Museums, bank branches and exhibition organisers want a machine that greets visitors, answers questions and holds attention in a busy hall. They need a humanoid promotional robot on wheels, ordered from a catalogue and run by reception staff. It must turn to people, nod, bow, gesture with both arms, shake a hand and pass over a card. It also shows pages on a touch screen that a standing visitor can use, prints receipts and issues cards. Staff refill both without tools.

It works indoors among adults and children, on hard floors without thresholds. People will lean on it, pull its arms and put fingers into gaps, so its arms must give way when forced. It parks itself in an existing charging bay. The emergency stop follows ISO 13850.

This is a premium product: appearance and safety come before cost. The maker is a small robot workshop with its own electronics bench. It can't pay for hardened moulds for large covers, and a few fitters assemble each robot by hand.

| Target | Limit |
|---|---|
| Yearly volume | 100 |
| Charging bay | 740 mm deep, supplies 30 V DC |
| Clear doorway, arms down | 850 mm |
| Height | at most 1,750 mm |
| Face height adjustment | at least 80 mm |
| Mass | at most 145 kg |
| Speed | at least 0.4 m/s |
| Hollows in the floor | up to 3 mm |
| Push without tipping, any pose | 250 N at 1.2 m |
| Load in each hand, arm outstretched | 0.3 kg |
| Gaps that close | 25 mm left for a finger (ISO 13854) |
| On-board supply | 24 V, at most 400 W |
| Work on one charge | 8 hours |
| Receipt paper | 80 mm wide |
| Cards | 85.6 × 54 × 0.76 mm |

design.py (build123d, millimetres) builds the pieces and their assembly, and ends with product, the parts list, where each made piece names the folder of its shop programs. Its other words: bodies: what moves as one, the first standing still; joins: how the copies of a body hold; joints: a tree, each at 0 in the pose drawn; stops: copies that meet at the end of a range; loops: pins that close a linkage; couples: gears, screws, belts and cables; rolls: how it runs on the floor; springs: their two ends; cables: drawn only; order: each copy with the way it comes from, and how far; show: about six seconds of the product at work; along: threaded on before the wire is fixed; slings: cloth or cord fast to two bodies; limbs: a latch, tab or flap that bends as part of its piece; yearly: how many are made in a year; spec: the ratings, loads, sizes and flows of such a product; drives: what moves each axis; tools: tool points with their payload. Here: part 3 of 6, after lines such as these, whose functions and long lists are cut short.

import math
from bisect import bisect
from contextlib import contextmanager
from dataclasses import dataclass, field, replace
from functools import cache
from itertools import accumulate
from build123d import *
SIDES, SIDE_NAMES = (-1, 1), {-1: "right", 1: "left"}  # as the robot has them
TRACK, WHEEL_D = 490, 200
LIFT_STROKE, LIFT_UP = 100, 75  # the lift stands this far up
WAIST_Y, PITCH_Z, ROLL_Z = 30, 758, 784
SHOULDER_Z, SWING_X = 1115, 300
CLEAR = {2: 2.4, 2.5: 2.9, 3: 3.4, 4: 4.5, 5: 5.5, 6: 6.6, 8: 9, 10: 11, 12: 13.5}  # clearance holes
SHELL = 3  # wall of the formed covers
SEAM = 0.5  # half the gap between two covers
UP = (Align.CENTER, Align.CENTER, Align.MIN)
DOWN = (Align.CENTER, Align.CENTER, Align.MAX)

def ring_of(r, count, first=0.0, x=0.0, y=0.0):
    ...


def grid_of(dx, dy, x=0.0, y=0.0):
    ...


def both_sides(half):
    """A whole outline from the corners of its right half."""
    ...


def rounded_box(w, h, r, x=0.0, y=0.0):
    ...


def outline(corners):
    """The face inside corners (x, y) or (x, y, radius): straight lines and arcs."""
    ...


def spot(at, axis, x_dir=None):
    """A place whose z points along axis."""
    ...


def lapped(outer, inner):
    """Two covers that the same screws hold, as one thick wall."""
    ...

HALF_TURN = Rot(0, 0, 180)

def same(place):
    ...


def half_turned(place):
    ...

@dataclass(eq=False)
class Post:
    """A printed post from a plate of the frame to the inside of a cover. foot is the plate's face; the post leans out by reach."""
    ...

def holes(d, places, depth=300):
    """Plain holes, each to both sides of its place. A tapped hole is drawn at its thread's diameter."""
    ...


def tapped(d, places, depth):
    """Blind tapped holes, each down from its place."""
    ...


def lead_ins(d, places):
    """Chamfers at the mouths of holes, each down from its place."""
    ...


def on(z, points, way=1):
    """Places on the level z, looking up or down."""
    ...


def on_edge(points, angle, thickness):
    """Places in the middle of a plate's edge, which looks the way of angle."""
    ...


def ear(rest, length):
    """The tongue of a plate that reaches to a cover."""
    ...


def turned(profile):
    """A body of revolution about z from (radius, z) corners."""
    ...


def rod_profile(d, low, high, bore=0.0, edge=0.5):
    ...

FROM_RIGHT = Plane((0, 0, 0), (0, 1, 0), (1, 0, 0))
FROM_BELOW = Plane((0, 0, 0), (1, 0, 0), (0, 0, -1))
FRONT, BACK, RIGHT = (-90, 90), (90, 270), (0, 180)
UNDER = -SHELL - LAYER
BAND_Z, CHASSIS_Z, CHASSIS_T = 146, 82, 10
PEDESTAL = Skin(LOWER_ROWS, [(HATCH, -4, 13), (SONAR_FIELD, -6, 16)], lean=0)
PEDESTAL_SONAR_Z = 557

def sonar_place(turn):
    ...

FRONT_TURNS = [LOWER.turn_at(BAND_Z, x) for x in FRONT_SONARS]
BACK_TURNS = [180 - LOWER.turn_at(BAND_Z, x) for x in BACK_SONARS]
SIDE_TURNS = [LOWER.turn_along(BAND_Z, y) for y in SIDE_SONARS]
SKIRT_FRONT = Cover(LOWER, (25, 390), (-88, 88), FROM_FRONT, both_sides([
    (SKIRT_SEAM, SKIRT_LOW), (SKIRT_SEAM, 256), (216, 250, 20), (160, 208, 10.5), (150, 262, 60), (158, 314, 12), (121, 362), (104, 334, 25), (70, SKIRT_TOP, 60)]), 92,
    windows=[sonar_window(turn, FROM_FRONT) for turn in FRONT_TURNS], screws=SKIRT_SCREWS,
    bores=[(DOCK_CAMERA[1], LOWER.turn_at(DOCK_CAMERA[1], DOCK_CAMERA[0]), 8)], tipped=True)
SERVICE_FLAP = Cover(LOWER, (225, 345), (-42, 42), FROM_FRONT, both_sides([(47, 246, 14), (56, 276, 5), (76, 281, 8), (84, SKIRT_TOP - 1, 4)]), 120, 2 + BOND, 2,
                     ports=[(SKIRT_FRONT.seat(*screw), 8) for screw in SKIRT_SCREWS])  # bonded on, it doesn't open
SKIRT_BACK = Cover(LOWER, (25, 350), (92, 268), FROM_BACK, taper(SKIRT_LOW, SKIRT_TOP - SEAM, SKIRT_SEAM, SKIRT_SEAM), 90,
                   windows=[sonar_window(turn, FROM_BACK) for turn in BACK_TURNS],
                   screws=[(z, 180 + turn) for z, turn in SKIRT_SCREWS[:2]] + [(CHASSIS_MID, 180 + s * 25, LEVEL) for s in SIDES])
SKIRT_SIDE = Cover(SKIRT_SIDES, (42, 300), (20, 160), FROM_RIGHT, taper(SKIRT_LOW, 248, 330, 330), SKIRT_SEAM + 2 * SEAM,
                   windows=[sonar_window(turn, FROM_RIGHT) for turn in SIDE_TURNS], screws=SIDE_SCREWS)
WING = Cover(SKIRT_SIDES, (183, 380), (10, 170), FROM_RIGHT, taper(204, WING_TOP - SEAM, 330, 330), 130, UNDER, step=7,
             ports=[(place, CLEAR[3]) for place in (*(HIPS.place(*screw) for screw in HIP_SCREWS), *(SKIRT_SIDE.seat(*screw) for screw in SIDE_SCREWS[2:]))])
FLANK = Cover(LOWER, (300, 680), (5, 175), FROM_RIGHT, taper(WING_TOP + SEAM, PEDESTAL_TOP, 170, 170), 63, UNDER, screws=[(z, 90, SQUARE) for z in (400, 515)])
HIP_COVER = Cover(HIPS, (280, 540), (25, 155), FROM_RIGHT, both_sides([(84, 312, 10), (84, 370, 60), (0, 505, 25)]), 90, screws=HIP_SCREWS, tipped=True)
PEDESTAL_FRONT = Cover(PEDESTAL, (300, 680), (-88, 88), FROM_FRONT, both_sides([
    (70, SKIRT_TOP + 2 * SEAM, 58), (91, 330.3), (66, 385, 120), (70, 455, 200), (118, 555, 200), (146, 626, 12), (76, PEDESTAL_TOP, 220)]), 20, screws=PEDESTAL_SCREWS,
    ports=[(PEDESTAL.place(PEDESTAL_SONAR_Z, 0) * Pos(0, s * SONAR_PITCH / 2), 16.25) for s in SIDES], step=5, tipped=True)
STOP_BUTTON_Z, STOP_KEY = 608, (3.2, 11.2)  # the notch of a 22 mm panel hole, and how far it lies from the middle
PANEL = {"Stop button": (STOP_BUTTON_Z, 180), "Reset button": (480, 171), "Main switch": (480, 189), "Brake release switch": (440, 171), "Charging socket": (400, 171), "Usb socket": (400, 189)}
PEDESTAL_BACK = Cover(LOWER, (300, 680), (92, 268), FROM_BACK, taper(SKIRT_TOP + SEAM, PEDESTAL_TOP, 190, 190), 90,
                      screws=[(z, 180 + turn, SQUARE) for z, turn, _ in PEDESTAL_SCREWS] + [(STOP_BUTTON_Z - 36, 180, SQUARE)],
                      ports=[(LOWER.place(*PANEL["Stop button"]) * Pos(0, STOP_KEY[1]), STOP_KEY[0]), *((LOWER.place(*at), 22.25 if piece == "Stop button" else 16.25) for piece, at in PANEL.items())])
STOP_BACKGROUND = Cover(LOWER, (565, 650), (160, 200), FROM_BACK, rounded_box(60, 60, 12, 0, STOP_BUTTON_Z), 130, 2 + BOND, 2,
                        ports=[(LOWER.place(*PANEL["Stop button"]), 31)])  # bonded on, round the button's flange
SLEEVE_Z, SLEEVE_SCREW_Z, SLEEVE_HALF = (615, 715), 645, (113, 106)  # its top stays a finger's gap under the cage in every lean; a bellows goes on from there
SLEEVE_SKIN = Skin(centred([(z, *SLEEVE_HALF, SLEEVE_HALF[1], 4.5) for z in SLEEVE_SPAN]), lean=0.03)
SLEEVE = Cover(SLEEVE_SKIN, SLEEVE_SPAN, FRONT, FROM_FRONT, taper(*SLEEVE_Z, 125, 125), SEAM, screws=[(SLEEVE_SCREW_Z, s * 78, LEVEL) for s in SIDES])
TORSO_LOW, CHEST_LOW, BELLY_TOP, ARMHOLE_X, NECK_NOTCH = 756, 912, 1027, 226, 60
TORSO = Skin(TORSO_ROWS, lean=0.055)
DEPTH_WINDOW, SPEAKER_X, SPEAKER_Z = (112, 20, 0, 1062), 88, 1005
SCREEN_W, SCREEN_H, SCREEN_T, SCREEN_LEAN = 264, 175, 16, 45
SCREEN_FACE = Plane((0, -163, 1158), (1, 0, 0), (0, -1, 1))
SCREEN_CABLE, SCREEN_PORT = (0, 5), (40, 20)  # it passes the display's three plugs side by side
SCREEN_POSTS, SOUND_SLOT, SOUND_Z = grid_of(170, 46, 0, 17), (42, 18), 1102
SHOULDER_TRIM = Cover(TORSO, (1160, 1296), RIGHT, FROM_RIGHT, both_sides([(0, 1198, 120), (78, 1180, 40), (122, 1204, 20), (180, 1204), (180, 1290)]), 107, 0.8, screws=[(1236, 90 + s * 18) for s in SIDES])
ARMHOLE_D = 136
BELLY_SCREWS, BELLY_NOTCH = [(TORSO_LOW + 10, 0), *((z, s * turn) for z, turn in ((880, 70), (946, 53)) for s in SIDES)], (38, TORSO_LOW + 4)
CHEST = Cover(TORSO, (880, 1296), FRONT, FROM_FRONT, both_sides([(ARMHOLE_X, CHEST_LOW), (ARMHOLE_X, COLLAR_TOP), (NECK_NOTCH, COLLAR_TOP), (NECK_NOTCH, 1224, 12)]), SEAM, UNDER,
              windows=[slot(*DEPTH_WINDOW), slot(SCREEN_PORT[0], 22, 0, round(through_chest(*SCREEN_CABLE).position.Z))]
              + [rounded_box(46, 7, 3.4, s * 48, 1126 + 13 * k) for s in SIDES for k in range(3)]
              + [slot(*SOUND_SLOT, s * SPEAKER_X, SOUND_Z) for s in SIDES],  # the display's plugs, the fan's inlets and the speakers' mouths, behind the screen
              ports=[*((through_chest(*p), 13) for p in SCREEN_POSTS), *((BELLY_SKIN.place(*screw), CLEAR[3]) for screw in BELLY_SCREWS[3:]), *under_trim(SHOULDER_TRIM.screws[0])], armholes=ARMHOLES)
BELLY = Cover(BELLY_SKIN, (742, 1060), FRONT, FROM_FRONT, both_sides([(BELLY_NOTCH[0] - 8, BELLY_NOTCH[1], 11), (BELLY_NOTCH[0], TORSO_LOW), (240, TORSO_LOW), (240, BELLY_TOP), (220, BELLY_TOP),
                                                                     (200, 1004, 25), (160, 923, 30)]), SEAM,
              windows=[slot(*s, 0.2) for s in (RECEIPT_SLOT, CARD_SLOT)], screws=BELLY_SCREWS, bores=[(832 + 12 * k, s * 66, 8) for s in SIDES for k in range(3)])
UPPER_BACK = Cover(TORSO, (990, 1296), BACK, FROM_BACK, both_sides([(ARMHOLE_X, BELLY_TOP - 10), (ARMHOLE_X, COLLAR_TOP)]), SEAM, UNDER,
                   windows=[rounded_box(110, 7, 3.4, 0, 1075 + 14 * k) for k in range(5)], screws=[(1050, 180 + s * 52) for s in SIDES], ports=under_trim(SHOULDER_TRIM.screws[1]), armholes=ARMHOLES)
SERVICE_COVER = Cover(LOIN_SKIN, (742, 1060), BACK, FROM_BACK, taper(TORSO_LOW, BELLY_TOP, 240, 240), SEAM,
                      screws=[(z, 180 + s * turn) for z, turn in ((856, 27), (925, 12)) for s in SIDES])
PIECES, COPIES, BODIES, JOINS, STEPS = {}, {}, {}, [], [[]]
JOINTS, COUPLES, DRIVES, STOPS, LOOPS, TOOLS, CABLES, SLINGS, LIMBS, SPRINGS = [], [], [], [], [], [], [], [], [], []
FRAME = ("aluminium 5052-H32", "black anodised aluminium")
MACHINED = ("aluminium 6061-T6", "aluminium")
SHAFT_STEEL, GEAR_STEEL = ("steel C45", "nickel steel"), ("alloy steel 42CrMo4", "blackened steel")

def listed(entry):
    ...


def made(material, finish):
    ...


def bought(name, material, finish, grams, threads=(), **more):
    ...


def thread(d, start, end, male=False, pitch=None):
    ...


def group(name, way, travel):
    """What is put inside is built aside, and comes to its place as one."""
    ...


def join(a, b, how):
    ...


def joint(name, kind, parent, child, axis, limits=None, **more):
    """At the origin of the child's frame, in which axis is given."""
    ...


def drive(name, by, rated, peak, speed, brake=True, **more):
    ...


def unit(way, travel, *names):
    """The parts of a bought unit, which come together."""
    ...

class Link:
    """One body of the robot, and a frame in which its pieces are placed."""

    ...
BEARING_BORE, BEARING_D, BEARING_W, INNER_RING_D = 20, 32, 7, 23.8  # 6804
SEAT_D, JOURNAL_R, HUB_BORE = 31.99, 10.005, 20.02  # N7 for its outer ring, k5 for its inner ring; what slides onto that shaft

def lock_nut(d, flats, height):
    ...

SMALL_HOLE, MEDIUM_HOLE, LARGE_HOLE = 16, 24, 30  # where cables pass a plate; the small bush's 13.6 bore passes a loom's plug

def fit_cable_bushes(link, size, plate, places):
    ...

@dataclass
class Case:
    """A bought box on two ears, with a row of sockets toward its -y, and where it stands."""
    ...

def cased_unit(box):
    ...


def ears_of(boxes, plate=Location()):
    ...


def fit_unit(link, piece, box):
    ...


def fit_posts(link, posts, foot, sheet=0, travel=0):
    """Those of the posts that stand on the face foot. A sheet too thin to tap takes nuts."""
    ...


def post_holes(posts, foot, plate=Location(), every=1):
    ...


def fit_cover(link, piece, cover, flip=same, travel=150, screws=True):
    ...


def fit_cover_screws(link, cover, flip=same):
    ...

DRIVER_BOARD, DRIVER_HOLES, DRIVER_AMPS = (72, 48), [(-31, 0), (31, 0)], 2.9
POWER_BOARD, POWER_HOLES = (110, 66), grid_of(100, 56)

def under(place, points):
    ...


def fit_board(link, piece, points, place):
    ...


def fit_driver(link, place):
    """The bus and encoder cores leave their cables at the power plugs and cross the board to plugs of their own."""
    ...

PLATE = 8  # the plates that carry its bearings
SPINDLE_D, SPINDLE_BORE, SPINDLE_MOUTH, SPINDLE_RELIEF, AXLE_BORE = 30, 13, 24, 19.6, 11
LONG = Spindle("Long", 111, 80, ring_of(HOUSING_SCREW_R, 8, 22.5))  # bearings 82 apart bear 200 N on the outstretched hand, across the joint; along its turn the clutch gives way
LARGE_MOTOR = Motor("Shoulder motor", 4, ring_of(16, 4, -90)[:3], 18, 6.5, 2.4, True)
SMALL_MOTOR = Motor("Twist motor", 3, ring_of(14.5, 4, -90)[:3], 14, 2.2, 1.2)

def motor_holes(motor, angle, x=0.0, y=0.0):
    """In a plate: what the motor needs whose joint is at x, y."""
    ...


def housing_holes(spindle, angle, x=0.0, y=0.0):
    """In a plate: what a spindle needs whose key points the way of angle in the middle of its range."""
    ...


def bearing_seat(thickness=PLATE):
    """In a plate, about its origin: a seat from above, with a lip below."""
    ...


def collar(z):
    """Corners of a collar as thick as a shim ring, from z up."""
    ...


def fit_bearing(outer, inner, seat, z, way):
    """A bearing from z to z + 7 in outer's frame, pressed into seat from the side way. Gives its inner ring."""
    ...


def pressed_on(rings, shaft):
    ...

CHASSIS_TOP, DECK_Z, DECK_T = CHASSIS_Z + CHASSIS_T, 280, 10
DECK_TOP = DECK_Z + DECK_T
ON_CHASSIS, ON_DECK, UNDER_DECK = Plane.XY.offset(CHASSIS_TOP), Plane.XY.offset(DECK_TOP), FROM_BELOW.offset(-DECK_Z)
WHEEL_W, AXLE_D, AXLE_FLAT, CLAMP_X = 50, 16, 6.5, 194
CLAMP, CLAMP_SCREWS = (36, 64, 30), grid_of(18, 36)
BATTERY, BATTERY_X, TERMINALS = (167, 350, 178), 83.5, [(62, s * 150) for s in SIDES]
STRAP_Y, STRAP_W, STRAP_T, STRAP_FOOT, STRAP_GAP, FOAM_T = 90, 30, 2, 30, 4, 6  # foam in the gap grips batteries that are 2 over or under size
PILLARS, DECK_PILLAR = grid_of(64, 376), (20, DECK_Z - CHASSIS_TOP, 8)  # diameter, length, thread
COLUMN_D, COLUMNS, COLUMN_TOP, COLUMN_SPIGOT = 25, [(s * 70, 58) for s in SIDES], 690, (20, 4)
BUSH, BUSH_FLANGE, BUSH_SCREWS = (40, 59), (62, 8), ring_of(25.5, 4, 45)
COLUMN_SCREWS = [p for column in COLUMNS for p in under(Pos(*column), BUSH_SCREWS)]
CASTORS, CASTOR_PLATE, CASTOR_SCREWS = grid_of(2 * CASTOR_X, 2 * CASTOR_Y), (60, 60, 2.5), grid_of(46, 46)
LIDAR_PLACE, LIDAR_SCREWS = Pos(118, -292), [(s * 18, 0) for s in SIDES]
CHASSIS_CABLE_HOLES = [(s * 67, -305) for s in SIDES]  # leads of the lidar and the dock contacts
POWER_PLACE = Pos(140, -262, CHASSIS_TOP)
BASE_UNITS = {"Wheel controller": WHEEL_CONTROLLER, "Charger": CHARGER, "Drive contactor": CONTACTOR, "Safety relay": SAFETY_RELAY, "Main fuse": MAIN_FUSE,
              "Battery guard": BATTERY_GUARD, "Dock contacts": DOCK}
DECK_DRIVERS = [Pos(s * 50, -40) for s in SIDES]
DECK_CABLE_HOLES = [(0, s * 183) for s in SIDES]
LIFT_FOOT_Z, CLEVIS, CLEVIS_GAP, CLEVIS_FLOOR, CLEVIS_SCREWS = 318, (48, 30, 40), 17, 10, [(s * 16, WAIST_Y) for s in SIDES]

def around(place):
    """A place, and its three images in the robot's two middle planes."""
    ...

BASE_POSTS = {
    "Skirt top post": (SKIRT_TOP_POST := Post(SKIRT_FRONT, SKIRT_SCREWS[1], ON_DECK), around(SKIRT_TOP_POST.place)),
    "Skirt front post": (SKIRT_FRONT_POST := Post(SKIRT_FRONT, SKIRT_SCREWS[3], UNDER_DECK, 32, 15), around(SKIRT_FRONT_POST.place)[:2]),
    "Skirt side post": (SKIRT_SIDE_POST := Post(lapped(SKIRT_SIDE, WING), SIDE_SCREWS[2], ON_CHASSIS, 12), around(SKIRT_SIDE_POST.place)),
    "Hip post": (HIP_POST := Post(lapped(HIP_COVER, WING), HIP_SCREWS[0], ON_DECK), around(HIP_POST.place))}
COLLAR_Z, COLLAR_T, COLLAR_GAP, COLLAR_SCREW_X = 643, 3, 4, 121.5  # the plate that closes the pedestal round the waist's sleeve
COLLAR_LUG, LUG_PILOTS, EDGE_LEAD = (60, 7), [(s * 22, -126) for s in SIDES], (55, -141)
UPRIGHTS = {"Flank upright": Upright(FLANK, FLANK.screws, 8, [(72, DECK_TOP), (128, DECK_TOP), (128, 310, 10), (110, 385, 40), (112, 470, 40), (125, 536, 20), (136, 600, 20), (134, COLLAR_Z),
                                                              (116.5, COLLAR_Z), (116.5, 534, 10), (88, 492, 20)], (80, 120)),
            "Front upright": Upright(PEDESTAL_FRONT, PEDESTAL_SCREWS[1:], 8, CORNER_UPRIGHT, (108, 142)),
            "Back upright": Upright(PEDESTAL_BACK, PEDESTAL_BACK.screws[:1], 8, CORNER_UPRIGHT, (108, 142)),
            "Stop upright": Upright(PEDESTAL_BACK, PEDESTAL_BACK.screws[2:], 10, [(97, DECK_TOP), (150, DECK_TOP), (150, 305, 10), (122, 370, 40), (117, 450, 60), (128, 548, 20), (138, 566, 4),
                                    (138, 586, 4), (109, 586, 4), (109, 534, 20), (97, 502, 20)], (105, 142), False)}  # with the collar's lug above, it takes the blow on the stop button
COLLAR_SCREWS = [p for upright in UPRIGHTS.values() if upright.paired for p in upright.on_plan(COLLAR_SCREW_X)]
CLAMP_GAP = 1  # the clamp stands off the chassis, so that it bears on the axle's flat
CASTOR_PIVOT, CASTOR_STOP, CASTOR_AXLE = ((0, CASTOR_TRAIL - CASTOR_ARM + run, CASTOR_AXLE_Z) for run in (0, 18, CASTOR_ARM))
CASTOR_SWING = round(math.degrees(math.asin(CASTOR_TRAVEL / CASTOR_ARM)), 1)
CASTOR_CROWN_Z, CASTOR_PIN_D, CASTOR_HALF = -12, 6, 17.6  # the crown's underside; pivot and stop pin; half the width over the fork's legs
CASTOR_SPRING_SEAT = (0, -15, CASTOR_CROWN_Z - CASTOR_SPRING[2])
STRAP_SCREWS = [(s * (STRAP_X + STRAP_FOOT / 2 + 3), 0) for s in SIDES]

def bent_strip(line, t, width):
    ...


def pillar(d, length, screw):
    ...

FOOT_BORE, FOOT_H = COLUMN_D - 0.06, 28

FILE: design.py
def camera(lens_d):
    with BuildPart() as module:
        Cylinder(lens_d / 2, 10, align=DOWN)
        with Locations((0, 0, -10)):
            Box(20, 20, 6, align=DOWN)
    return module.part


@bought("USB camera module 640 x 480", "plastic", "black plastic", 8)
def make_docking_camera():
    return camera(7.9)


NUT_SET, STOP_NUT_SET, FLANGE_SET = 0.22, 0.63, 0.3  # the curved wall holds a panel nut, the stop button's wider nut, and the flange of a switch, this far off
STOP_UNIT = "mushroom emergency switch for a 22 mm hole, 40 mm head, twist release, 2 NC"


@bought(STOP_UNIT, "plastic", "red plastic", 56, [thread(22, (0, 0, -SHELL), (0, 0, -14), True, 1.5)])
def make_stop_button():
    body = turned([(0, -24), (9.5, -24), (9.5, -14), (11, -14), (11, 0), (14.75, 0), (14.75, 11), (9, 11), (9, 18), (20, 18), (20, 27, 4), (0, 30)])
    with BuildPart() as button:
        add(body)
        with Locations((0, STOP_KEY[1])):
            Cylinder(STOP_KEY[0] / 2 - 0.1, 5)
    return button.part


def panel_nut(d):
    with BuildPart() as nut:
        with BuildSketch():
            RegularPolygon(d / 2 + 2, 6, major_radius=False)
            Circle(d / 2, mode=Mode.SUBTRACT)
        extrude(amount=-4)
    return nut.part


@bought("panel nut M22 x 1.5", "plastic", "black plastic", 2, [thread(22, (0, 0, 0), (0, 0, -4), pitch=1.5)])
def make_stop_button_nut():
    return panel_nut(22)


@bought("panel nut M16 x 1", "brass", "nickel brass", 3, [thread(16, (0, 0, 0), (0, 0, -4), pitch=1)])
def make_socket_nut():
    return panel_nut(16)


SOCKET_THREAD = [thread(16, (0, 0, 0), (0, 0, -12), True, 1)]


def panel_socket():
    return turned([(0, -20), (7, -20), (7, -12), (8, -12), (8, FLANGE_SET), (10, FLANGE_SET), (10, 3), (5.5, 3), (5.5, -8), (0, -8)])


@bought("panel socket 16 mm for the charging cable, 30 V DC, 10 A", "plastic and brass", "chrome", 18, SOCKET_THREAD)
def make_charging_socket():
    return panel_socket()


def panel_switch():
    return turned([(0, -20), (7, -20), (7, -12), (8, -12), (8, FLANGE_SET), (10, FLANGE_SET), (10, 2), (6.5, 2), (6.5, 3, 0.5), (0, 3)])


@bought("latching panel push switch 16 mm, 24 V, 2 A", "stainless steel and plastic", "stainless steel", 14, SOCKET_THREAD)
def make_main_switch():
    return panel_switch()


@bought("panel push button 16 mm, 24 V, 1 NO", "stainless steel and plastic", "blue plastic", 14, SOCKET_THREAD)
def make_reset_button():
    return panel_switch()


@bought("panel key switch 16 mm, 24 V, 3 A", "stainless steel and plastic", "chrome", 18, SOCKET_THREAD)
def make_brake_release_switch():
    return panel_switch()


@bought("panel socket 16 mm, USB", "plastic", "black plastic", 12, SOCKET_THREAD)
def make_usb_socket():
    return panel_socket()


# ---------------------------------------------------------------- lift and waist
CARRIAGE_T, CARRIAGE_LOW, CARRIAGE_HIGH = 10, 440, SLEEVE_SCREW_Z - 5
CARRIAGE_PILLARS, CARRIAGE_PILLAR = [(-44, -20), (44, -20), (0, 79)], (20, CARRIAGE_HIGH - CARRIAGE_LOW - CARRIAGE_T, 8)
CHEEK_X, CHEEK_T, CHEEK_SCREWS, LIFT_PIN_Z = 26, 10, (-32, 32), 690
CROSS_RIM, CROSS_PIN_L, LUG_SCREWS = 18, 66, (-12, 12)
CROSS = (50, 50, ROLL_Z - PITCH_Z + 2 * CROSS_RIM)
CHEEK_FEET = [(s * (CHEEK_X + CHEEK_T / 2), WAIST_Y + y) for s in SIDES for y in CHEEK_SCREWS]
FLOOR_Z = 812
PUSH_X, PUSH_Y, PUSH_LOW, PUSH_HIGH = 65, -62, CARRIAGE_LOW + CARRIAGE_T + 24, FLOOR_Z - 24
ANCHOR, ANCHOR_SCREWS = (100, 30, 36), [(x, PUSH_Y) for x in (-14, 14)]
TUBE_D, ROD_D, BALL_D, EYE_D = 48, 24, 20, 30
PUSH_TRAVEL = (-54, 46)
CARRIAGE_CABLE_HOLE = (0, -24)


def carriage_holes():
    holes(BUSH[0] + 0.8, COLUMNS)
    holes(5, COLUMN_SCREWS)
    holes(TUBE_D + 3, [(0, WAIST_Y)])
    holes(CLEAR[8], CARRIAGE_PILLARS)
    holes(MEDIUM_HOLE, [CARRIAGE_CABLE_HOLE])


CARRIAGE_BACK = [(99, 22, 12), (99, 78, 20), (84, 90, 12), (10, 93, 5)]


@made(*FRAME)
def make_carriage_lower_plate():
    with BuildPart() as plate:
        with BuildSketch():
            add(outline(both_sides([(54, -80, 8), (58, -20, 40), (54, 10, 10), *CARRIAGE_BACK])))
        extrude(amount=CARRIAGE_T)
        carriage_holes()
        holes(CLEAR[8], ANCHOR_SCREWS)
    return plate.part


@made(*FRAME)
def make_carriage_upper_plate():
    rests = [Pos(0, 0, -CARRIAGE_HIGH) * p for p in around(SLEEVE.rest(*SLEEVE.screws[0], (4.5, CARRIAGE_T / 2)))]
    with BuildPart() as plate:
        with BuildSketch():
            add(outline(both_sides([(24, -46, 8), (42, -33, 10), (92, -30, 4), *CARRIAGE_BACK])))
            add([ear(rest, 24) for rest in rests])
        extrude(amount=CARRIAGE_T)
        carriage_holes()
        holes(CLEAR[5], CHEEK_FEET)
        tapped(3, rests, 9)
    return plate.part


@made(*MACHINED)
def make_carriage_pillar():
    return pillar(*CARRIAGE_PILLAR)


@bought("round-flanged ball guide LMF25UU, 25 x 40 x 59, 980 N", "bearing steel", "ground steel", 340)
def make_linear_bush():
    bore, low = COLUMN_D / 2 + 0.02, BUSH_FLANGE[1] - BUSH[1]
    body = turned([(bore, low), (BUSH[0] / 2, low), (BUSH[0] / 2, 0), (BUSH_FLANGE[0] / 2, 0), (BUSH_FLANGE[0] / 2, BUSH_FLANGE[1]), (bore, BUSH_FLANGE[1])])
    with BuildPart() as bush:
        add(body)
        holes(CLEAR[5], BUSH_SCREWS)
        holes(9, on(BUSH_FLANGE[1], BUSH_SCREWS), 10)
    return bush.part


CHEEK_H = PITCH_Z - CARRIAGE_HIGH - CARRIAGE_T


@made(*FRAME)
def make_waist_cheek():
    """Its origin is on the pitch axis."""
    with BuildPart() as cheek:
        with BuildSketch():
            add(outline(both_sides([(40, -CHEEK_H), (40, 20 - CHEEK_H, 10), (22, -10, 10), (22, 22, 22)])))
        extrude(amount=CHEEK_T)
        bearing_seat(CHEEK_T)
        holes(10.2, [(0, LIFT_PIN_Z - PITCH_Z)])
        tapped(5, on_edge([(x, -CHEEK_H) for x in CHEEK_SCREWS], -90, CHEEK_T), 14)
    return cheek.part


@made(*FRAME)
def make_waist_lug():
    """Its origin is on the roll axis."""
    with BuildPart() as lug:
        with BuildSketch():
            add(outline(both_sides([(22, -22, 22), (22, FLOOR_Z - ROLL_Z)])))
        extrude(amount=CHEEK_T)
        bearing_seat(CHEEK_T)
        tapped(5, on_edge([(x, FLOOR_Z - ROLL_Z) for x in LUG_SCREWS], 90, CHEEK_T), 10)
    return lug.part


CROSS_BORES = [spot((0, 0, CROSS_RIM), (1, 0, 0)), spot((0, 0, CROSS_RIM + ROLL_Z - PITCH_Z), (0, 1, 0))]


@made("steel C45", "blackened steel")
def make_waist_cross():
    with BuildPart() as cross:
        Box(*CROSS, align=UP)
        holes(HUB_BORE, CROSS_BORES)
        lead_ins(HUB_BORE, [bore * Pos(0, 0, CROSS[0] / 2) for bore in CROSS_BORES])
    return cross.part

TIGHT_R, TIGHT_L, PIN_END = (HUB_BORE + 0.04) / 2, 8, CROSS_PIN_L / 2  # the pin slides into the cross, and a short land under its collar takes 7 kN to press
CROSS_PIN_PROFILE = [(AXLE_BORE / 2, -PIN_END), (JOURNAL_R - 0.7, -PIN_END), (JOURNAL_R, 0.7 - PIN_END), (JOURNAL_R, CROSS[0] / 2 - TIGHT_L - 1), (TIGHT_R, CROSS[0] / 2 - TIGHT_L), (TIGHT_R, CROSS[0] / 2),
                     *collar(CROSS[0] / 2)[1:], (JOURNAL_R, PIN_END - 0.7), (JOURNAL_R - 0.7, PIN_END), (AXLE_BORE / 2, PIN_END)]


@made(*SHAFT_STEEL)
def make_waist_pin():
    return turned(CROSS_PIN_PROFILE)


@made(*MACHINED)
def make_push_rod_anchor():
    with BuildPart() as anchor:
        Box(*ANCHOR, align=UP)
        tapped(10, [spot((s * ANCHOR[0] / 2, 0, 24), (s, 0, 0)) for s in SIDES], 22)
        tapped(8, on(0, [(x, 0) for x, _ in ANCHOR_SCREWS], -1), 18)
    return anchor.part


LIFT_UNIT = "in-line linear actuator 24 V, 1500 N, 12 mm/s, 2.5 A, stroke 100, self-locking, with end switches and potentiometer"
PUSH_UNIT = "in-line linear actuator 24 V, 900 N, 25 mm/s, 2.7 A, stroke 100, self-locking, with ball eyes and potentiometer"
EYE_AXIS = spot((0, 0, 0), (1, 0, 0))
TUBE_FROM, PISTON_T, EYE_W = 22, 10, CLEVIS_GAP - 0.2


def actuator_eye(ball, width):
    with Locations(EYE_AXIS):
        Cylinder(EYE_D / 2 if ball else 12, width)
    Sphere(BALL_D / 2 + 0.03, mode=Mode.SUBTRACT) if ball else holes(10.1, [EYE_AXIS])


def actuator_case(top, ball, width):
    """From its lower eye up. The rod's piston meets the ends of the room inside."""
    roof, r = top - 8, TUBE_D / 2
    floor = roof - LIFT_STROKE - PISTON_T
    body = turned([(0, 11), (4.5, 11), (4.5, TUBE_FROM - 4), (r - 6, TUBE_FROM), (r, TUBE_FROM + 4), (r, top - 1), (r - 1, top), (ROD_D / 2 + 0.05, top), (ROD_D / 2 + 0.05, roof), (16, roof), (16, floor), (0, floor)])
    with BuildPart() as case:
        add(body)
        actuator_eye(ball, width)
    return case.part


def actuator_rod(length, ball, width):
    """From its upper eye down to the top of its piston."""
    body = turned([(0, -11), (0, -length - PISTON_T), (15.9, -length - PISTON_T), (15.9, -length), (ROD_D / 2, -length), (ROD_D / 2, -24), (4.5, -19), (4.5, -11)])
    with BuildPart() as rod:
        add(body)
        actuator_eye(ball, width)
    return rod.part


LIFT_TUBE, PUSH_TUBE = 262, 232  # from the lower eye to the tube's end


@bought(LIFT_UNIT, "aluminium and steel", "aluminium", 1350)
def make_lift_actuator():
    return actuator_case(LIFT_TUBE, False, EYE_W)


@bought(LIFT_UNIT, "stainless steel", "stainless steel", 300)
def make_lift_actuator_rod():
    return actuator_rod(LIFT_PIN_Z - LIFT_FOOT_Z - LIFT_TUBE + 8 + LIFT_STROKE - LIFT_UP, False, EYE_W)


@bought(PUSH_UNIT, "aluminium and steel", "aluminium", 1150)
def make_waist_actuator():
    return actuator_case(PUSH_TUBE, True, 10)


@bought(PUSH_UNIT, "stainless steel", "stainless steel", 280)
def make_waist_actuator_rod():
    return actuator_rod(PUSH_HIGH - PUSH_LOW - PUSH_TUBE + 8 + PUSH_TRAVEL[1], True, 10)


BALL_REACH, BALL_COLLAR = PUSH_X - ANCHOR[0] / 2, 11


@bought(PUSH_UNIT, "bearing steel", "steel", 25)
def make_waist_actuator_ball():
    with BuildPart() as ball:
        Sphere(BALL_D / 2)
        with Locations((0, 0, -BALL_REACH)):
            Cylinder(6.4, BALL_REACH + BALL_COLLAR, align=UP)
        holes(10.1, [(0, 0)])
    return ball.part


@bought("steel spacer 10.3 x 16 x 17.5", "steel", "zinc steel", 16)
def make_lift_pin_spacer():
    return turned(rod_profile(16, 0, 17.5, 10.3))


@listed({"bought": "ISO7040 M10"})
def make_lift_pin_nut():
    return lock_nut(10, 16, 11.4)


BELLOWS_T, BELLOWS_CUFF, BELLOWS_FLANGE, PLEAT, PLEATS = 0.8, 10, (2, 18), 12, 5  # the flange lies so far inside the pleats' outline
PLEAT_PITCH, PLEAT_OUTLINE = (FLOOR_Z - 1 - TORSO_LOW) / PLEATS, (106, 100, 33)  # half width, half depth and cut corner of the sewn pleats


def waist_ring(out, z):
    """The sleeve's outline at the height z, standing off by out."""
    run = SLEEVE_SKIN.run_at(SLEEVE_Z[1])
    return Wire([Edge.make_spline([(*tuple(SLEEVE_SKIN.off(run, first + 7.5 * k, out))[:2], z) for k in range(25)], parameters=list(range(25))) for first in (FRONT[0], BACK[0])])


@bought("sewn bellows 228 x 214, 30 to 190 long, of coated fabric, with hook-and-loop seam and self-adhesive hook-and-loop ends", "fabric", "black fabric", 90)
def make_waist_bellows():
    """Its cuff lies round the top of the sleeve. It is smooth where it shows, and pleated inside the belly."""
    low, (w, d, cut) = SLEEVE_Z[1] - BELLOWS_CUFF, PLEAT_OUTLINE
    ring = lambda inset: outline(both_sides([(w - cut - 0.4 * inset, inset - d), (w - inset, cut + 0.4 * inset - d), (w - inset, d - cut - 0.4 * inset), (w - cut - 0.4 * inset, d - inset)]))
    pleats = [(PLEAT * (k % 2), TORSO_LOW + PLEAT_PITCH * k / 2) for k in range(2 * PLEATS)]
    outside = [*pleats, (BELLOWS_FLANGE[0], FLOOR_Z - 1), (BELLOWS_FLANGE[0], FLOOR_Z)]
    inside = [(2, TORSO_LOW - 1), *((inset + 2, z) for inset, z in pleats), (BELLOWS_FLANGE[1], FLOOR_Z - BELLOWS_T), (BELLOWS_FLANGE[1], FLOOR_Z + 1)]
    skin, room = (loft([Pos(0, 0, z) * ring(inset) for inset, z in rows], ruled=True) for rows in (outside, inside))
    with BuildPart() as bellows:
        extrude(Face(waist_ring(0.1 + BELLOWS_T, low)), TORSO_LOW - low, (0, 0, 1))
        extrude(Face(waist_ring(0.1, low)), TORSO_LOW - BELLOWS_T - low, (0, 0, 1), mode=Mode.SUBTRACT)
        add(skin)
        add(room, mode=Mode.SUBTRACT)
    return bellows.part


def fit_castor(base, x, y):
    name, seat = f"{'front' if y < 0 else 'rear'} {SIDE_NAMES[math.copysign(1, x)]} castor", Pos(x, y, CHASSIS_Z)
    fork, arm, wheel = Link(name, seat), Link(f"{name} arm", seat), Link(f"{name} wheel", seat * spot(CASTOR_AXLE, (1, 0, 0)))
    _, legs, lever, spring, tyre = unit((0, 0, -1), 30, base.add("Castor plate", seat), fork.add("Castor fork"), arm.add("Castor arm"),
                                        fork.add("Castor spring", Pos(*CASTOR_SPRING_SEAT)), wheel.add("Castor wheel"))
    base.at(seat).screws("Button", 6, 12, on(-CASTOR_PLATE[2], CASTOR_SCREWS, -1), CHASSIS_Z + 12)
    joint(fork.name, "hinge", base, fork, (0, 0, 1))
    joint(arm.name, "hinge", fork, arm.at(Pos(*CASTOR_PIVOT)), (1, 0, 0), (0, CASTOR_SWING))
    joint(wheel.name, "hinge", arm, wheel, (0, 0, 1))
    STOPS.extend({"joint": arm.name, "at": at, "between": [lever, legs]} for at in (0, CASTOR_SWING))
    SPRINGS.append({"copy": spring, "from": [arm.name, arm.point(*CASTOR_SPRING_SEAT)], "to": [fork.name, fork.point(0, CASTOR_SPRING_SEAT[1], CASTOR_CROWN_Z)]})
    return [wheel.name, tyre]


def fit_wheels(base):
    """Two rigid driven wheels between four sprung castors. On a level floor the springs hold the castors on their lower stops; where it is uneven they give, and the driven wheels stay down.
    The robot is rated for hard floors without steps, thresholds or loose rugs."""
    wheels = []
    for s, side in SIDE_NAMES.items():
        hub = spot((s * TRACK / 2, 0, WHEEL_D / 2), (s, 0, 0), (0, s, 0))
        wheel = Link(f"{side} wheel", hub)
        stator, rotor, tyre = unit((0, 0, 1), 120, base.add("Hub motor stator", hub), wheel.add("Hub motor rotor"), wheel.add("Hub motor tyre"))
        clamp = base.at(Pos(s * CLAMP_X, 0, CHASSIS_TOP + CLAMP_GAP))
        clamp.put("Axle clamp")
        clamp.screws("Cap", 8, 40, on(CLAMP[2], CLAMP_SCREWS))
        joint(wheel.name, "hinge", base, wheel, (0, 0, s))
        drive(wheel.name, [stator, rotor], 17, 30, 290)
        wheels.append([wheel.name, tyre])
    return wheels + [fit_castor(base, x, y) for x, y in CASTORS]


def fit_base(base):
    """The batteries are changed in the workshop, one at a time: each slides out to the back, once its straps are slack and the charger and the pillar behind it are unscrewed."""
    fit_cable_bushes(base, "Medium", base.put("Chassis plate", Pos(0, 0, CHASSIS_Z)), on(CHASSIS_TOP, CHASSIS_CABLE_HOLES))
    for seat in on(CHASSIS_TOP, PILLARS):
        join(base.put("Deck pillar", seat), base.put("Battery buffer", seat, DECK_PILLAR[1] + 10), "glue")
    base.screws("Button", 8, 25, on(CHASSIS_Z, PILLARS, -1))
    wheels = fit_wheels(base)
    base.put("Lidar", LIDAR_PLACE * Pos(0, 0, CHASSIS_Z), way=(0, 0, -1))
    base.at(LIDAR_PLACE).screws("Button", 3, 16, on(CHASSIS_TOP, LIDAR_SCREWS))
    for piece, box in BASE_UNITS.items():
        fit_unit(base, piece, box)
    fit_board(base, "Power board", POWER_HOLES, POWER_PLACE)
    for place in (Location(), HALF_TURN):
        base.put("Battery", place * Pos(BATTERY_X, 0, CHASSIS_TOP), 200)
    for s, end in zip(SIDES, ("front", "rear")):
        strap = base.at(Pos(0, s * STRAP_Y, CHASSIS_TOP))
        with group(f"{end} strap", (0, 0, 1), 200):
            join(strap.put("Battery strap"), strap.put("Battery pad", way=(0, 1, 0)), "glue")
        strap.screws("Button", 6, 12, on(STRAP_T, STRAP_SCREWS))
    fit_posts(base, BASE_POSTS, ON_CHASSIS, travel=200)
    with group("deck", (0, 0, 1), 40):
        fit_cable_bushes(base, "Large", base.put("Deck plate", Pos(0, 0, DECK_Z)), on(DECK_TOP, DECK_CABLE_HOLES))
        for foot in (ON_DECK, UNDER_DECK):
            fit_posts(base, BASE_POSTS, foot)
        for side, seat in zip(SIDE_NAMES.values(), on(DECK_TOP, COLUMNS)):
            with group(f"{side} column", (0, 0, 1), 10):
                join(base.put("Lift column", seat), base.put("Column foot", seat, FOOT_H + 6, (0, 0, -1)), "press")
        base.screws("Button", 10, 25, on(DECK_Z, COLUMNS, -1))
        base.screws("Button", 5, 18, on(DECK_TOP + BUSH_FLANGE[1], COLUMN_SCREWS))
        for piece, upright in UPRIGHTS.items():
            for place in upright.places:
                base.put(piece, place, way=(0, 0, 1))
            base.screws("Button", 5, 20, on(DECK_Z, upright.on_plan(*upright.feet), -1))
        base.put("Lift clevis", Pos(0, WAIST_Y, DECK_TOP))
        base.screws("Button", 6, 20, on(DECK_Z, CLEVIS_SCREWS, -1))
        for place in DECK_DRIVERS:
            fit_driver(base, place * Pos(0, 0, DECK_TOP))
    base.screws("Button", 8, 25, on(DECK_TOP, PILLARS))
    return wheels


def fit_cross(carriage, cross, torso):
    """The steel cross with its two pins. Cheeks and lugs close on it from four sides, and stand lined up by their bearings when their feet are screwed."""
    seat = Pos(0, WAIST_Y, PITCH_Z - CROSS_RIM)
    block = cross.put("Waist cross", seat)
    for bore, piece, link in zip(CROSS_BORES, ("Waist cheek", "Waist lug"), (carriage, torso)):
        pin = cross.put("Waist pin", seat * bore, CROSS_PIN_L)
        join(pin, block, "press")
        for s in SIDES:
            inward = -s * Plane(bore).z_dir
            side = spot((seat * bore).position - inward * (CHEEK_X + CHEEK_T), inward, Vector(0, 0, 1).cross(inward))
            if s < 0:
                cross.at(side).put("Shim ring", Pos(0, 0, CHEEK_T), 12, (0, 0, -1))
            with group(f"{piece.lower()} {'A' if s > 0 else 'B'}", tuple(-inward), 12):
                plate = link.put(piece, side)
                pressed_on([fit_bearing(link.at(side), cross, plate, CHEEK_T - BEARING_W, 1)], pin)


def fit_bushes(carriage, top):
    """Each slides down its column into a wide hole, and is screwed where the column holds it."""
    for column in COLUMNS:
        seat = carriage.at(Pos(*column, top))
        seat.put("Linear bush", travel=COLUMN_TOP - top + BUSH[1])
        seat.screws("Cap", 5, 12, on(BUSH_FLANGE[1] - 5, BUSH_SCREWS))


def fit_lift(base, carriage, cross, torso):
    """The carriage is built on its columns, which line up the four bushes; the screws that tie its two plates come last."""
    foot, head = Pos(0, WAIST_Y, LIFT_FOOT_Z), Pos(0, WAIST_Y, LIFT_PIN_Z)
    actuator = unit((0, 0, 1), 40, base.add("Lift actuator", foot), carriage.add("Lift actuator rod", head))
    base.screws("Cap", 10, 45, [foot * spot((CLEVIS[0] / 2, 0, 0), (1, 0, 0))])
    with group("carriage foot", (0, 0, 1), 290):
        fit_cable_bushes(carriage, "Medium", carriage.put("Carriage lower plate", Pos(0, 0, CARRIAGE_LOW)), on(CARRIAGE_LOW + CARRIAGE_T, [CARRIAGE_CABLE_HOLE]))
        carriage.put("Push rod anchor", Pos(0, PUSH_Y, CARRIAGE_LOW + CARRIAGE_T))
        carriage.put_all("Carriage pillar", on(CARRIAGE_LOW + CARRIAGE_T, CARRIAGE_PILLARS))
        carriage.screws("Button", 8, 25, on(CARRIAGE_LOW, ANCHOR_SCREWS + CARRIAGE_PILLARS, -1))
    fit_bushes(carriage, CARRIAGE_LOW + CARRIAGE_T)
    with group("carriage head", (0, 0, 1), 90):
        fit_cross(carriage, cross, torso)
        plate = carriage.put("Carriage upper plate", Pos(0, 0, CARRIAGE_HIGH), way=(0, 0, -1))
        fit_cable_bushes(carriage, "Medium", plate, on(CARRIAGE_HIGH + CARRIAGE_T, [CARRIAGE_CABLE_HOLE]))
        carriage.screws("Cap", 5, 20, on(CARRIAGE_HIGH, CHEEK_FEET, -1))
    fit_bushes(carriage, CARRIAGE_HIGH + CARRIAGE_T)
    carriage.screws("Button", 8, 25, on(CARRIAGE_HIGH + CARRIAGE_T, CARRIAGE_PILLARS))
    for s in SIDES:
        carriage.put("Lift pin spacer", head * spot((s * (EYE_W / 2 + 0.05), 0, 0), (s, 0, 0)), 90, (0, -1, 0))
    carriage.screws("Cap", 10, 90, [head * spot((CHEEK_X + CHEEK_T, 0, 0), (1, 0, 0))])
    carriage.put("Lift pin nut", head * spot((-CHEEK_X - CHEEK_T, 0, 0), (-1, 0, 0)), 22)
    limits = (-LIFT_UP, LIFT_STROKE - LIFT_UP)  # at the bottom a finger's gap of 25 is left under the torso
    joint("lift", "slide", base, carriage.at(head), (0, 0, 1), limits)
    STOPS.extend({"joint": "lift", "at": at, "between": actuator[::-1]} for at in limits)
    drive("lift", actuator, 1500, 1700, 12)  # the linear actuators have no brakes and hold by their screws


def fit_collar(base, carriage):
    """Sleeve and collar close the pedestal's top. The safety edge stands 8 above the covers' rims, so a hand there meets it first. Gives the sleeve's halves."""
    sleeves = []
    for flip in (same, half_turned):
        sleeves.append(carriage.put("Waist sleeve", flip(SLEEVE.place), 200, (0, 0, 1)))
        fit_cover_screws(carriage, SLEEVE, flip)
    for s, flip in zip(SIDES, (half_turned, same)):
        half = base.put("Pedestal collar", Pos(0, 0, COLLAR_Z + COLLAR_T * (s < 0)) * Rot(0, 90 - 90 * s, 0), 150, (s, 0, 0))
        join(base.put("Safety edge", flip(Pos(0, 0, COLLAR_Z + COLLAR_T)), 20), half, "glue")
    base.screws("Button", 3, 10, on(COLLAR_Z + COLLAR_T, COLLAR_SCREWS))
    return sleeves


def fit_bellows(carriage, torso, ends):
    """It hangs from the cage's floor. It is opened at its seam, laid round the waist, and pressed onto floor and sleeve."""
    bellows = torso.add("Waist bellows")
    STEPS[-1].append({"put": [bellows], "in_place": "opened"})
    SLINGS.append([bellows, carriage.name, torso.name])
    for end in ends:
        join(bellows, end, "glue")


def fit_waist(base, carriage, cross, torso):
    """Both actuators together pitch the torso; against each other they roll it. Pitch and roll may add up to 28 degrees, which keeps 25 between the belly and the sleeve.
    The controller keeps 25 between the torso and the pedestal's rims: it wants the lift 3.4 above its bottom for each degree of pitch, and 2.8 for each degree of roll, or else at its top."""
    joint("waist pitch", "hinge", carriage, cross.at(Pos(0, WAIST_Y, PITCH_Z)), (1, 0, 0), (-10, 20))
    joint("waist roll", "hinge", cross, torso.at(Pos(0, WAIST_Y, ROLL_Z)), (0, 1, 0), (-15, 15))
    actuators = []
    for s, side in SIDE_NAMES.items():
        low, high = Pos(s * PUSH_X, PUSH_Y, PUSH_LOW), Pos(s * PUSH_X, PUSH_Y, PUSH_HIGH)
        tube, rod, outward = Link(f"{side} push tube", low), Link(f"{side} push rod", high), spot((0, 0, 0), (s, 0, 0))
        parts = unit((s, 0, 0), 80, tube.add("Waist actuator"), rod.add("Waist actuator rod"), carriage.add("Waist actuator ball", low * outward), torso.add("Waist actuator ball", high * outward))
        carriage.screws("Cap", 10, 45, [low * outward * Pos(0, 0, BALL_COLLAR)])
        joint(tube.name, "ball", carriage, tube, (0, 0, 1), (-4, 4))
        joint(rod.name, "slide", tube, rod, (0, 0, 1), PUSH_TRAVEL)
        LOOPS.append({"between": [rod.name, torso.name], "type": "ball", "at": rod.point(0, 0, 0), "axis": [1, 0, 0]})
        actuators.append(parts[:2])
    sleeves, floor = fit_collar(base, carriage), fit_floor(torso)
    torso.screws("Cap", 10, 45, [spot((s * (PUSH_X + BALL_COLLAR), PUSH_Y, PUSH_HIGH), (s, 0, 0)) for s in SIDES])
    fit_bellows(carriage, torso, [*sleeves, floor])
    drive("waist pitch", actuators[0], 150, 160, 15, **{"with": "waist roll"})
    drive("waist roll", actuators[1], 110, 120, 15, **{"with": "waist pitch"})


def fit_sensors(base, cover, turns, flip=same):
    for turn in turns:
        join(base.at(flip(sonar_place(turn))).put("Obstacle sensor", way=(0, 0, -1), travel=10), cover, "glue")


def fit_base_covers(base):
    for flip, side in ((same, "left"), (half_turned, "right")):
        for piece, cover in (("Wing", WING), ("Flank", FLANK), ("Hip cover", HIP_COVER)):
            fit_cover(base, piece, cover, flip, 220)
        with group(f"{side} skirt", tuple(Plane(flip(FROM_RIGHT.location)).z_dir), 100):
            fit_sensors(base, fit_cover(base, "Skirt side", SKIRT_SIDE, flip, screws=False), SIDE_TURNS, flip)
        fit_cover_screws(base, SKIRT_SIDE, flip)
    with group("pedestal front", (0, -1, 0), 150):
        front = fit_cover(base, "Pedestal front", PEDESTAL_FRONT, screws=False)
        join(base.at(PEDESTAL.place(PEDESTAL_SONAR_Z, 0)).put("Pedestal sensor", way=(0, 0, -1)), front, "glue")
        join(base.put("Collar lug", way=(0, 1, 0)), front, "glue")
    fit_cover_screws(base, PEDESTAL_FRONT)
    with group("pedestal back", (0, 1, 0), 150):
        back = fit_cover(base, "Pedestal back", PEDESTAL_BACK, screws=False)
        join(base.put("Collar lug", HALF_TURN, way=(0, -1, 0)), back, "glue")
        join(fit_cover(base, "Stop background", STOP_BACKGROUND, screws=False), back, "glue")
        for piece, at in PANEL.items():
            seat = base.at(PEDESTAL_BACK.seat(*at))
            seat.put(piece)
            nut, off = ("Stop button nut", STOP_NUT_SET) if piece == "Stop button" else ("Socket nut", NUT_SET)
            seat.put(nut, Pos(0, 0, -SHELL - off), way=(0, 0, -1))
    fit_cover_screws(base, PEDESTAL_BACK)
    base.put_all("Short tapping screw", on(COLLAR_Z + COLLAR_T, LUG_PILOTS + under(HALF_TURN, LUG_PILOTS)), 60)
    with group("skirt front", (0, -1, 0), 300):
        front = fit_cover(base, "Skirt front", SKIRT_FRONT, screws=False)
        fit_sensors(base, front, FRONT_TURNS)
        join(base.at(SKIRT_FRONT.seat(*SKIRT_FRONT.bores[0][:2])).put("Docking camera", way=(0, 0, -1)), front, "glue")
        join(fit_cover(base, "Service flap", SERVICE_FLAP, screws=False), front, "glue")
    fit_cover_screws(base, SKIRT_FRONT)
    with group("skirt back", (0, 1, 0), 300):
        fit_sensors(base, fit_cover(base, "Skirt back", SKIRT_BACK, screws=False), BACK_TURNS)
    fit_cover_screws(base, SKIRT_BACK)


# ---------------------------------------------------------------- torso: a cage of black plates
CAGE_X, CAGE_TOP, SHELF_Z, CAGE_FRONT, CAGE_BACK, CAGE_CHIN = 157, 1205, 936, -150, 135, -50  # CAGE_X: inner faces of the side plates
FLOOR_TOP, SHELF_TOP, CAGE_OUT = FLOOR_Z + PLATE, SHELF_Z + PLATE, CAGE_X + PLATE
TIES = {FLOOR_Z: (-90, 0, 90), SHELF_Z: (-80, 0, 110), CAGE_TOP - PLATE: (-34, 60)}  # the level plates, and the y of the screws in their edges
FRONT_T, BACK_T, SCREEN_GAP, CAGE_LIP = 4, 4, 40, 2.5  # CAGE_LIP: a plate reaches so far past the one that it is screwed to
ON_SLOPE = SCREEN_FACE.offset(-SCREEN_T - SCREEN_GAP)  # outer face of the front plate's sloping part
KNEE_Z = ON_SLOPE.origin.Z + CAGE_FRONT - ON_SLOPE.origin.Y - FRONT_T * math.sqrt(2)
FRONT_LOW, SLOPE_RUN, FRONT_SCREWS, BACK_SCREWS = 950, 92, (962, 1068), (1045, 1140)
SIDE_PLACE = {s: spot((s * (CAGE_X + PLATE / 2) - PLATE / 2, 0, 0), (1, 0, 0), (0, 1, 0)) for s in SIDES}
GUARD_REACH, GUARD_T, GUARD_SCREWS = 50, 3, grid_of(84, 72, 0, SHOULDER_Z)
SLIDE, SLIDE_Z, DRAWER_TRAVEL = (250, 36, 13), 850, 290  # printer and dispenser come right out from under the shelf
FLOOR_HALF, LATCH_W, LATCH_CATCH = 105, 20, 97
LATCH_KEEP = (LATCH_W + 4, 16, 1.5, 0, LATCH_CATCH - 8)  # the window in the cage's floor that the drawer's latch drops into
SLIDE_SCREWS, BLADE_SCREWS = [(s * 118, 0) for s in SIDES], [(s * 90, 0) for s in SIDES]
TRAY_Z, TRAY_T, TRAY_X, TRAY_TOP = 826, 2.5, CAGE_X - SLIDE[2], 866
ON_SIDE, ON_TOP, ON_TRAY = Plane(spot((CAGE_OUT, 0, 0), (1, 0, 0))), Plane.XY.offset(CAGE_TOP), Plane.XY.offset(TRAY_Z + TRAY_T)
UNDER_FLOOR, HARNESS_HOLE = FROM_BELOW.offset(-FLOOR_Z), (0, -24)
COMPUTER = Case((170, 170, 54), Pos(0, 42, SHELF_TOP), 16, 9)
TORSO_HUB = Case((96, 30, 16), Pos(62, -116, SHELF_TOP) * HALF_TURN, sockets=7)
AMPLIFIER, ROUTER, CONVERTER, SERVO_CONVERTER = (Case((70, 44, 30), Pos(s * 128, y, SHELF_TOP) * Rot(0, 0, -90 * s), fins) for s, y, fins in ((1, 66, 6), (1, -46, 0), (-1, 66, 6), (-1, -46, 6)))
SHELF_UNITS = {"Computer": COMPUTER, "Amplifier": AMPLIFIER, "Converter": CONVERTER, "Router": ROUTER, "Servo converter": SERVO_CONVERTER, "Torso usb hub": TORSO_HUB}
FUSE_MODULES = {s: Case((80, 30, 20), spot((s * CAGE_X, -70, 1070), (-s, 0, 0), (0, -s, 0)), sockets=7) for s in SIDES}  # left: the driver boards; right: the 12 V and 5 V branches
SHELF_HOLE = (0, -72)
PAN_MOTOR_ANGLE = ROTATION_MOTOR_ANGLE = 90
ROTATION_RANGE = (-120, 60)  # of a shoulder
ROTATION_MIDDLE = -sum(ROTATION_RANGE) / 2
PAN_GUARD_SCREWS = ring_of(72, 4)[:3]


def pair(post):
    return post, around(post.place)[:2]

TORSO_POSTS = {"Belly low post": (BELLY_LOW_POST := Post(BELLY, BELLY_SCREWS[0], UNDER_FLOOR, 25), [BELLY_LOW_POST.place]),
               "Belly post": pair(Post(BELLY, BELLY_SCREWS[2], ON_SIDE)), "Chest side post": pair(Post(lapped(BELLY, CHEST), BELLY_SCREWS[4], ON_SIDE)),
               "Back side post": pair(Post(UPPER_BACK, UPPER_BACK.screws[0], ON_SIDE, 14)),
               "Chest top post": pair(Post(lapped(SHOULDER_TRIM, CHEST), SHOULDER_TRIM.screws[0], ON_TOP, 12)), "Back top post": pair(Post(lapped(SHOULDER_TRIM, UPPER_BACK), SHOULDER_TRIM.screws[1], ON_TOP, 12)),
               "Drawer low post": pair(Post(SERVICE_COVER, SERVICE_COVER.screws[0], ON_TRAY)), "Drawer high post": pair(Post(SERVICE_COVER, SERVICE_COVER.screws[2], ON_TRAY))}


@made(*FRAME)
def make_cage_side_plate():
    """Its x is the robot's y, its y the height. Left and right are the same."""
    with BuildPart() as plate:
        with BuildSketch():
            add(outline([(-103, FLOOR_Z - CAGE_LIP), (103, FLOOR_Z - CAGE_LIP), (126, 842, 10), (CAGE_BACK, 885, 20), (CAGE_BACK, 1155, 10), (85, CAGE_TOP), (64, CAGE_TOP + CAGE_LIP), (-38, CAGE_TOP + CAGE_LIP), (CAGE_CHIN, CAGE_TOP), (CAGE_CHIN, KNEE_Z + CAGE_CHIN - CAGE_FRONT),
                         (CAGE_FRONT, KNEE_Z, 6), (CAGE_FRONT, 890, 20), (-130, 845, 10)]))
            add([outline(rounded_box(*window)) for window in ((150, 46, 12, 35, 900), (150, 76, 12, 15, 997))], mode=Mode.SUBTRACT)
        extrude(amount=PLATE)
        housing_holes(LONG, ROTATION_MIDDLE, 0, SHOULDER_Z)
        motor_holes(LARGE_MOTOR, ROTATION_MOTOR_ANGLE, 0, SHOULDER_Z)
        holes(CLEAR[5], [(y, z + PLATE / 2) for z, ys in TIES.items() for y in ys])
        holes(CLEAR[4], under(Pos(0, SLIDE_Z), SLIDE_SCREWS))
        holes(4, [*GUARD_SCREWS, *ears_of([FUSE_MODULES[1]], SIDE_PLACE[1])])
        post_holes(TORSO_POSTS, ON_SIDE, SIDE_PLACE[1], 2)
        tapped(4, on_edge([(CAGE_FRONT, z) for z in FRONT_SCREWS], 180, PLATE) + on_edge([(CAGE_BACK, z) for z in BACK_SCREWS], 0, PLATE), 10)
    return plate.part


def level_plate(z, front, back, windows=()):
    """Begins a plate that ties the two sides together."""
    extrude(outline(both_sides([(CAGE_X, front), (CAGE_X, back)])), PLATE)
    for window in windows:
        extrude(outline(rounded_box(*window)), PLATE, mode=Mode.SUBTRACT)
    tapped(5, [p for s in SIDES for p in on_edge([(s * CAGE_X, y) for y in TIES[z]], 90 - 90 * s, PLATE)], 12)


LUG_FEET = [(x, WAIST_Y + s * (CHEEK_X + CHEEK_T / 2)) for s in SIDES for x in LUG_SCREWS]


@made(*FRAME)
def make_cage_floor():
    with BuildPart() as plate:
        level_plate(FLOOR_Z, -FLOOR_HALF, FLOOR_HALF, [*(window for s in SIDES for window in ((34, 120, 12, s * 69, 5), (24, 130, 10, s * 125, 0))), LATCH_KEEP])  # the bellows lies between the windows
        extrude(outline(both_sides([(12, -156, 10), (20, -100)])), PLATE)
        post_holes(TORSO_POSTS, UNDER_FLOOR)
        holes(MEDIUM_HOLE, [HARNESS_HOLE])
        holes(CLEAR[5], LUG_FEET)
        holes(CLEAR[8], ANCHOR_SCREWS)
    return plate.part


@made(*FRAME)
def make_cage_shelf():
    with BuildPart() as plate:
        level_plate(SHELF_Z, -135, 128, [(140, 130, 12, 0, 42), (60, 82, 12, -75, -76)])
        holes(MEDIUM_HOLE, [SHELF_HOLE])
        holes(4, ears_of(SHELF_UNITS.values()))
    return plate.part


@made(*FRAME)
def make_cage_top_plate():
    with BuildPart() as plate:
        level_plate(CAGE_TOP - PLATE, CAGE_CHIN, 85)
        housing_holes(LONG, NECK_TURN)
        motor_holes(SMALL_MOTOR, PAN_MOTOR_ANGLE)
        holes(3, PAN_GUARD_SCREWS)
        post_holes(TORSO_POSTS, ON_TOP)
    return plate.part


# The front plate's section lies in its xz plane, with x toward the robot's back.
FRONT_PLACE = Rot(0, 0, 90)
FRONT_KNEE = (CAGE_FRONT - FRONT_T / 2, KNEE_Z + FRONT_T / 2 * math.tan(math.radians(SCREEN_LEAN / 2)))
FRONT_LINE = [(FRONT_KNEE[0], FRONT_LOW), FRONT_KNEE, (FRONT_KNEE[0] + SLOPE_RUN, FRONT_KNEE[1] + SLOPE_RUN)]
ON_FRONT = spot((0, CAGE_FRONT - FRONT_T, 0), (0, -1, 0), (1, 0, 0))
SPEAKER, SPEAKER_HOLE, SPEAKER_SCREWS = (84, 40), 74, grid_of(66, 66)
DEPTH_SCREWS = [(s * 40, DEPTH_WINDOW[3]) for s in SIDES]


@made(*FRAME)
def make_cage_front_plate():
    blank = bent_strip(FRONT_LINE, FRONT_T, 2 * (CAGE_OUT + CAGE_LIP))
    upright, slope = (lambda points, face=face: [FRONT_PLACE.inverse() * face * Pos(*p) for p in points] for face in (ON_FRONT, ON_SLOPE.location))
    with BuildPart() as plate:
        add(blank)
        holes(SPEAKER_HOLE, upright([(s * SPEAKER_X, SPEAKER_Z) for s in SIDES]), 10)
        holes(4, upright([p for s in SIDES for p in under(Pos(s * SPEAKER_X, SPEAKER_Z), SPEAKER_SCREWS)]) + slope(SCREEN_POSTS), 10)
        holes(CLEAR[4], upright([(s * (CAGE_X + PLATE / 2), z) for s in SIDES for z in FRONT_SCREWS]), 10)
        holes(CLEAR[3], upright(DEPTH_SCREWS), 10)
        holes(16, upright([(0, DEPTH_WINDOW[3])]), 10)
        holes(LARGE_HOLE, slope([SCREEN_CABLE]), 10)
        holes(28, upright([(0, z) for z in (980, 1020)]) + slope([(s * x, 5) for s in SIDES for x in (44, 126)]), 10)
    return plate.part


BACK_PLACE = spot((0, CAGE_BACK + BACK_T, 0), (0, -1, 0), (1, 0, 0))
FAN, FAN_Z, FAN_SCREWS = (80, 25), 1100, grid_of(71.5, 71.5)
BACK_DRIVERS = [Pos(-108, 1066), Pos(108, 1066), Pos(108, 1122)]
LOOM_PLUGS = {s: Pos(s * 56, 1090) * Rot(0, 0, 90) for s in SIDES} | {0: Pos(-108, 1122)}  # of the arms and the neck


@made(*FRAME)
def make_cage_back_plate():
    with BuildPart() as plate:
        with BuildSketch():
            add(outline(rounded_box(2 * (CAGE_OUT + CAGE_LIP), 118, 4, 0, sum(BACK_SCREWS) / 2)))
        extrude(amount=BACK_T)
        holes(76, [(0, FAN_Z)])
        holes(4, under(Pos(0, FAN_Z), FAN_SCREWS))
        holes(3, [p for place in BACK_DRIVERS for p in under(place, DRIVER_HOLES)])
        holes(CLEAR[4], [(s * (CAGE_X + PLATE / 2), z) for s in SIDES for z in BACK_SCREWS])
    return plate.part


@made(*FRAME)
def make_shoulder_guard():
    """Two of these close the armhole round the spindle, and keep fingers from the gears."""
    with BuildPart() as plate:
        with BuildSketch():
            with Locations((0, SHOULDER_Z)):
                Circle(ARMHOLE_D / 2 - 2)
                Circle(SPINDLE_D / 2 + 1.5, mode=Mode.SUBTRACT)
            split(bisect_by=Plane.YZ.offset(SEAM))
        extrude(amount=GUARD_T)
        holes(CLEAR[4], GUARD_SCREWS[2:])
    return plate.part


@bought("fanless computer 170 x 170, 12 V, 45 W, Linux, with three USB, HDMI, RS-485, RS-232, audio and LAN sockets", "aluminium", "black anodised aluminium", 1700)
def make_computer():
    return cased_unit(COMPUTER)


@bought("powered USB 2.0 hub with five ports, 12 V", "aluminium", "black anodised aluminium", 90)
def make_torso_usb_hub():
    return cased_unit(TORSO_HUB)


@bought("audio amplifier 24 V, 2 x 25 W", "aluminium", "aluminium", 130)
def make_amplifier():
    return cased_unit(AMPLIFIER)


@bought("DC converter 24 V to 12 V 10 A and 5 V 8 A", "aluminium", "aluminium", 170)
def make_converter():
    return cased_unit(CONVERTER)


@bought("DC converter 24 V to 12 V 15 A", "aluminium", "aluminium", 170)
def make_servo_converter():
    return cased_unit(SERVO_CONVERTER)


@bought("wireless router 12 V, 3 W", "plastic", "black plastic", 80)
def make_router():
    return cased_unit(ROUTER)


@bought("electronic fuse module 5 to 30 V, six separate channels set from 1 to 8 A, resets at power-up", "plastic and copper", "dark grey plastic", 60)
def make_fuse_module():
    return cased_unit(FUSE_MODULES[1])


LOOM_D, LOOM_PLUG, LOOM_LIFT = 6, (12, 48), 9  # the one cable through a long spindle; its plug, half this length, passes bushes, notch and bore


@bought("keyed in-line plug and socket, 12 mm round, 16 ways, in a self-adhesive clip", "brass and plastic", "nickel brass", 28)
def make_loom_plug():
    d, length = LOOM_PLUG
    with BuildPart() as coupling:
        Box(20, 16, LOOM_LIFT, align=UP)
        with Locations(spot((0, 0, LOOM_LIFT), (1, 0, 0))):
            Cylinder(d / 2, length)
    return coupling.part


@bought("full-range speaker 84 mm, 4 ohm, 25 W", "steel, ferrite and paper", "black paint", 380)
def make_speaker():
    basket = turned([(0, -SPEAKER[1]), (30, -SPEAKER[1]), (30, -22), (22, -22), (SPEAKER_HOLE / 2 - 1, -2), (SPEAKER_HOLE / 2 - 1, 1), (0, 1)])
    cone = turned([(0, -6), (11, -10), (31, 1), (31, 4), (0, 4)])
    with BuildPart() as speaker:
        with BuildSketch():
            RectangleRounded(SPEAKER[0], SPEAKER[0], 12)
        extrude(amount=3)
        add(basket)
        add(cone, mode=Mode.SUBTRACT)
        holes(CLEAR[4], SPEAKER_SCREWS)
    return speaker.part


DUCT, DUCT_WALL, DUCT_FLANGE, DUCT_REACH = (64, 46), 2.5, 3, 31  # its bore over the cone and the width of its riser; how far it stands off the speaker
DUCT_BACK, DUCT_RISE = 4, 130  # the riser stays clear of the speaker's screws; the chest is nearer than the rise
DUCT_GAP, DUCT_PLACES = 6, {s: ON_FRONT * Pos(s * SPEAKER_X, SPEAKER_Z, 3) for s in SIDES}  # the foam is squeezed into this gap
DUCT_FOAM = "self-adhesive EPDM foam frame 51 x 38 x 8"


def along_chest(start, thickness):
    """A layer that follows the chest over the left speaker, outward from start beyond the duct's end."""
    turns = [TORSO.turn_at(SOUND_Z, SPEAKER_X + s * DUCT[1]) for s in SIDES]
    return TORSO.wall((SOUND_Z - 32, SOUND_Z + 48), turns, UNDER - SHELL - DUCT_GAP + start + thickness, thickness, Plane(DUCT_PLACES[1]))


def duct_riser(wall, mode=Mode.ADD):
    with Locations((0, 0, (DUCT_BACK + DUCT_REACH) / 2)):
        Box(DUCT[1] + 2 * wall, DUCT_RISE, DUCT_REACH - DUCT_BACK - 2 * (DUCT_WALL - wall), align=(Align.CENTER, Align.MIN, Align.CENTER), mode=mode)
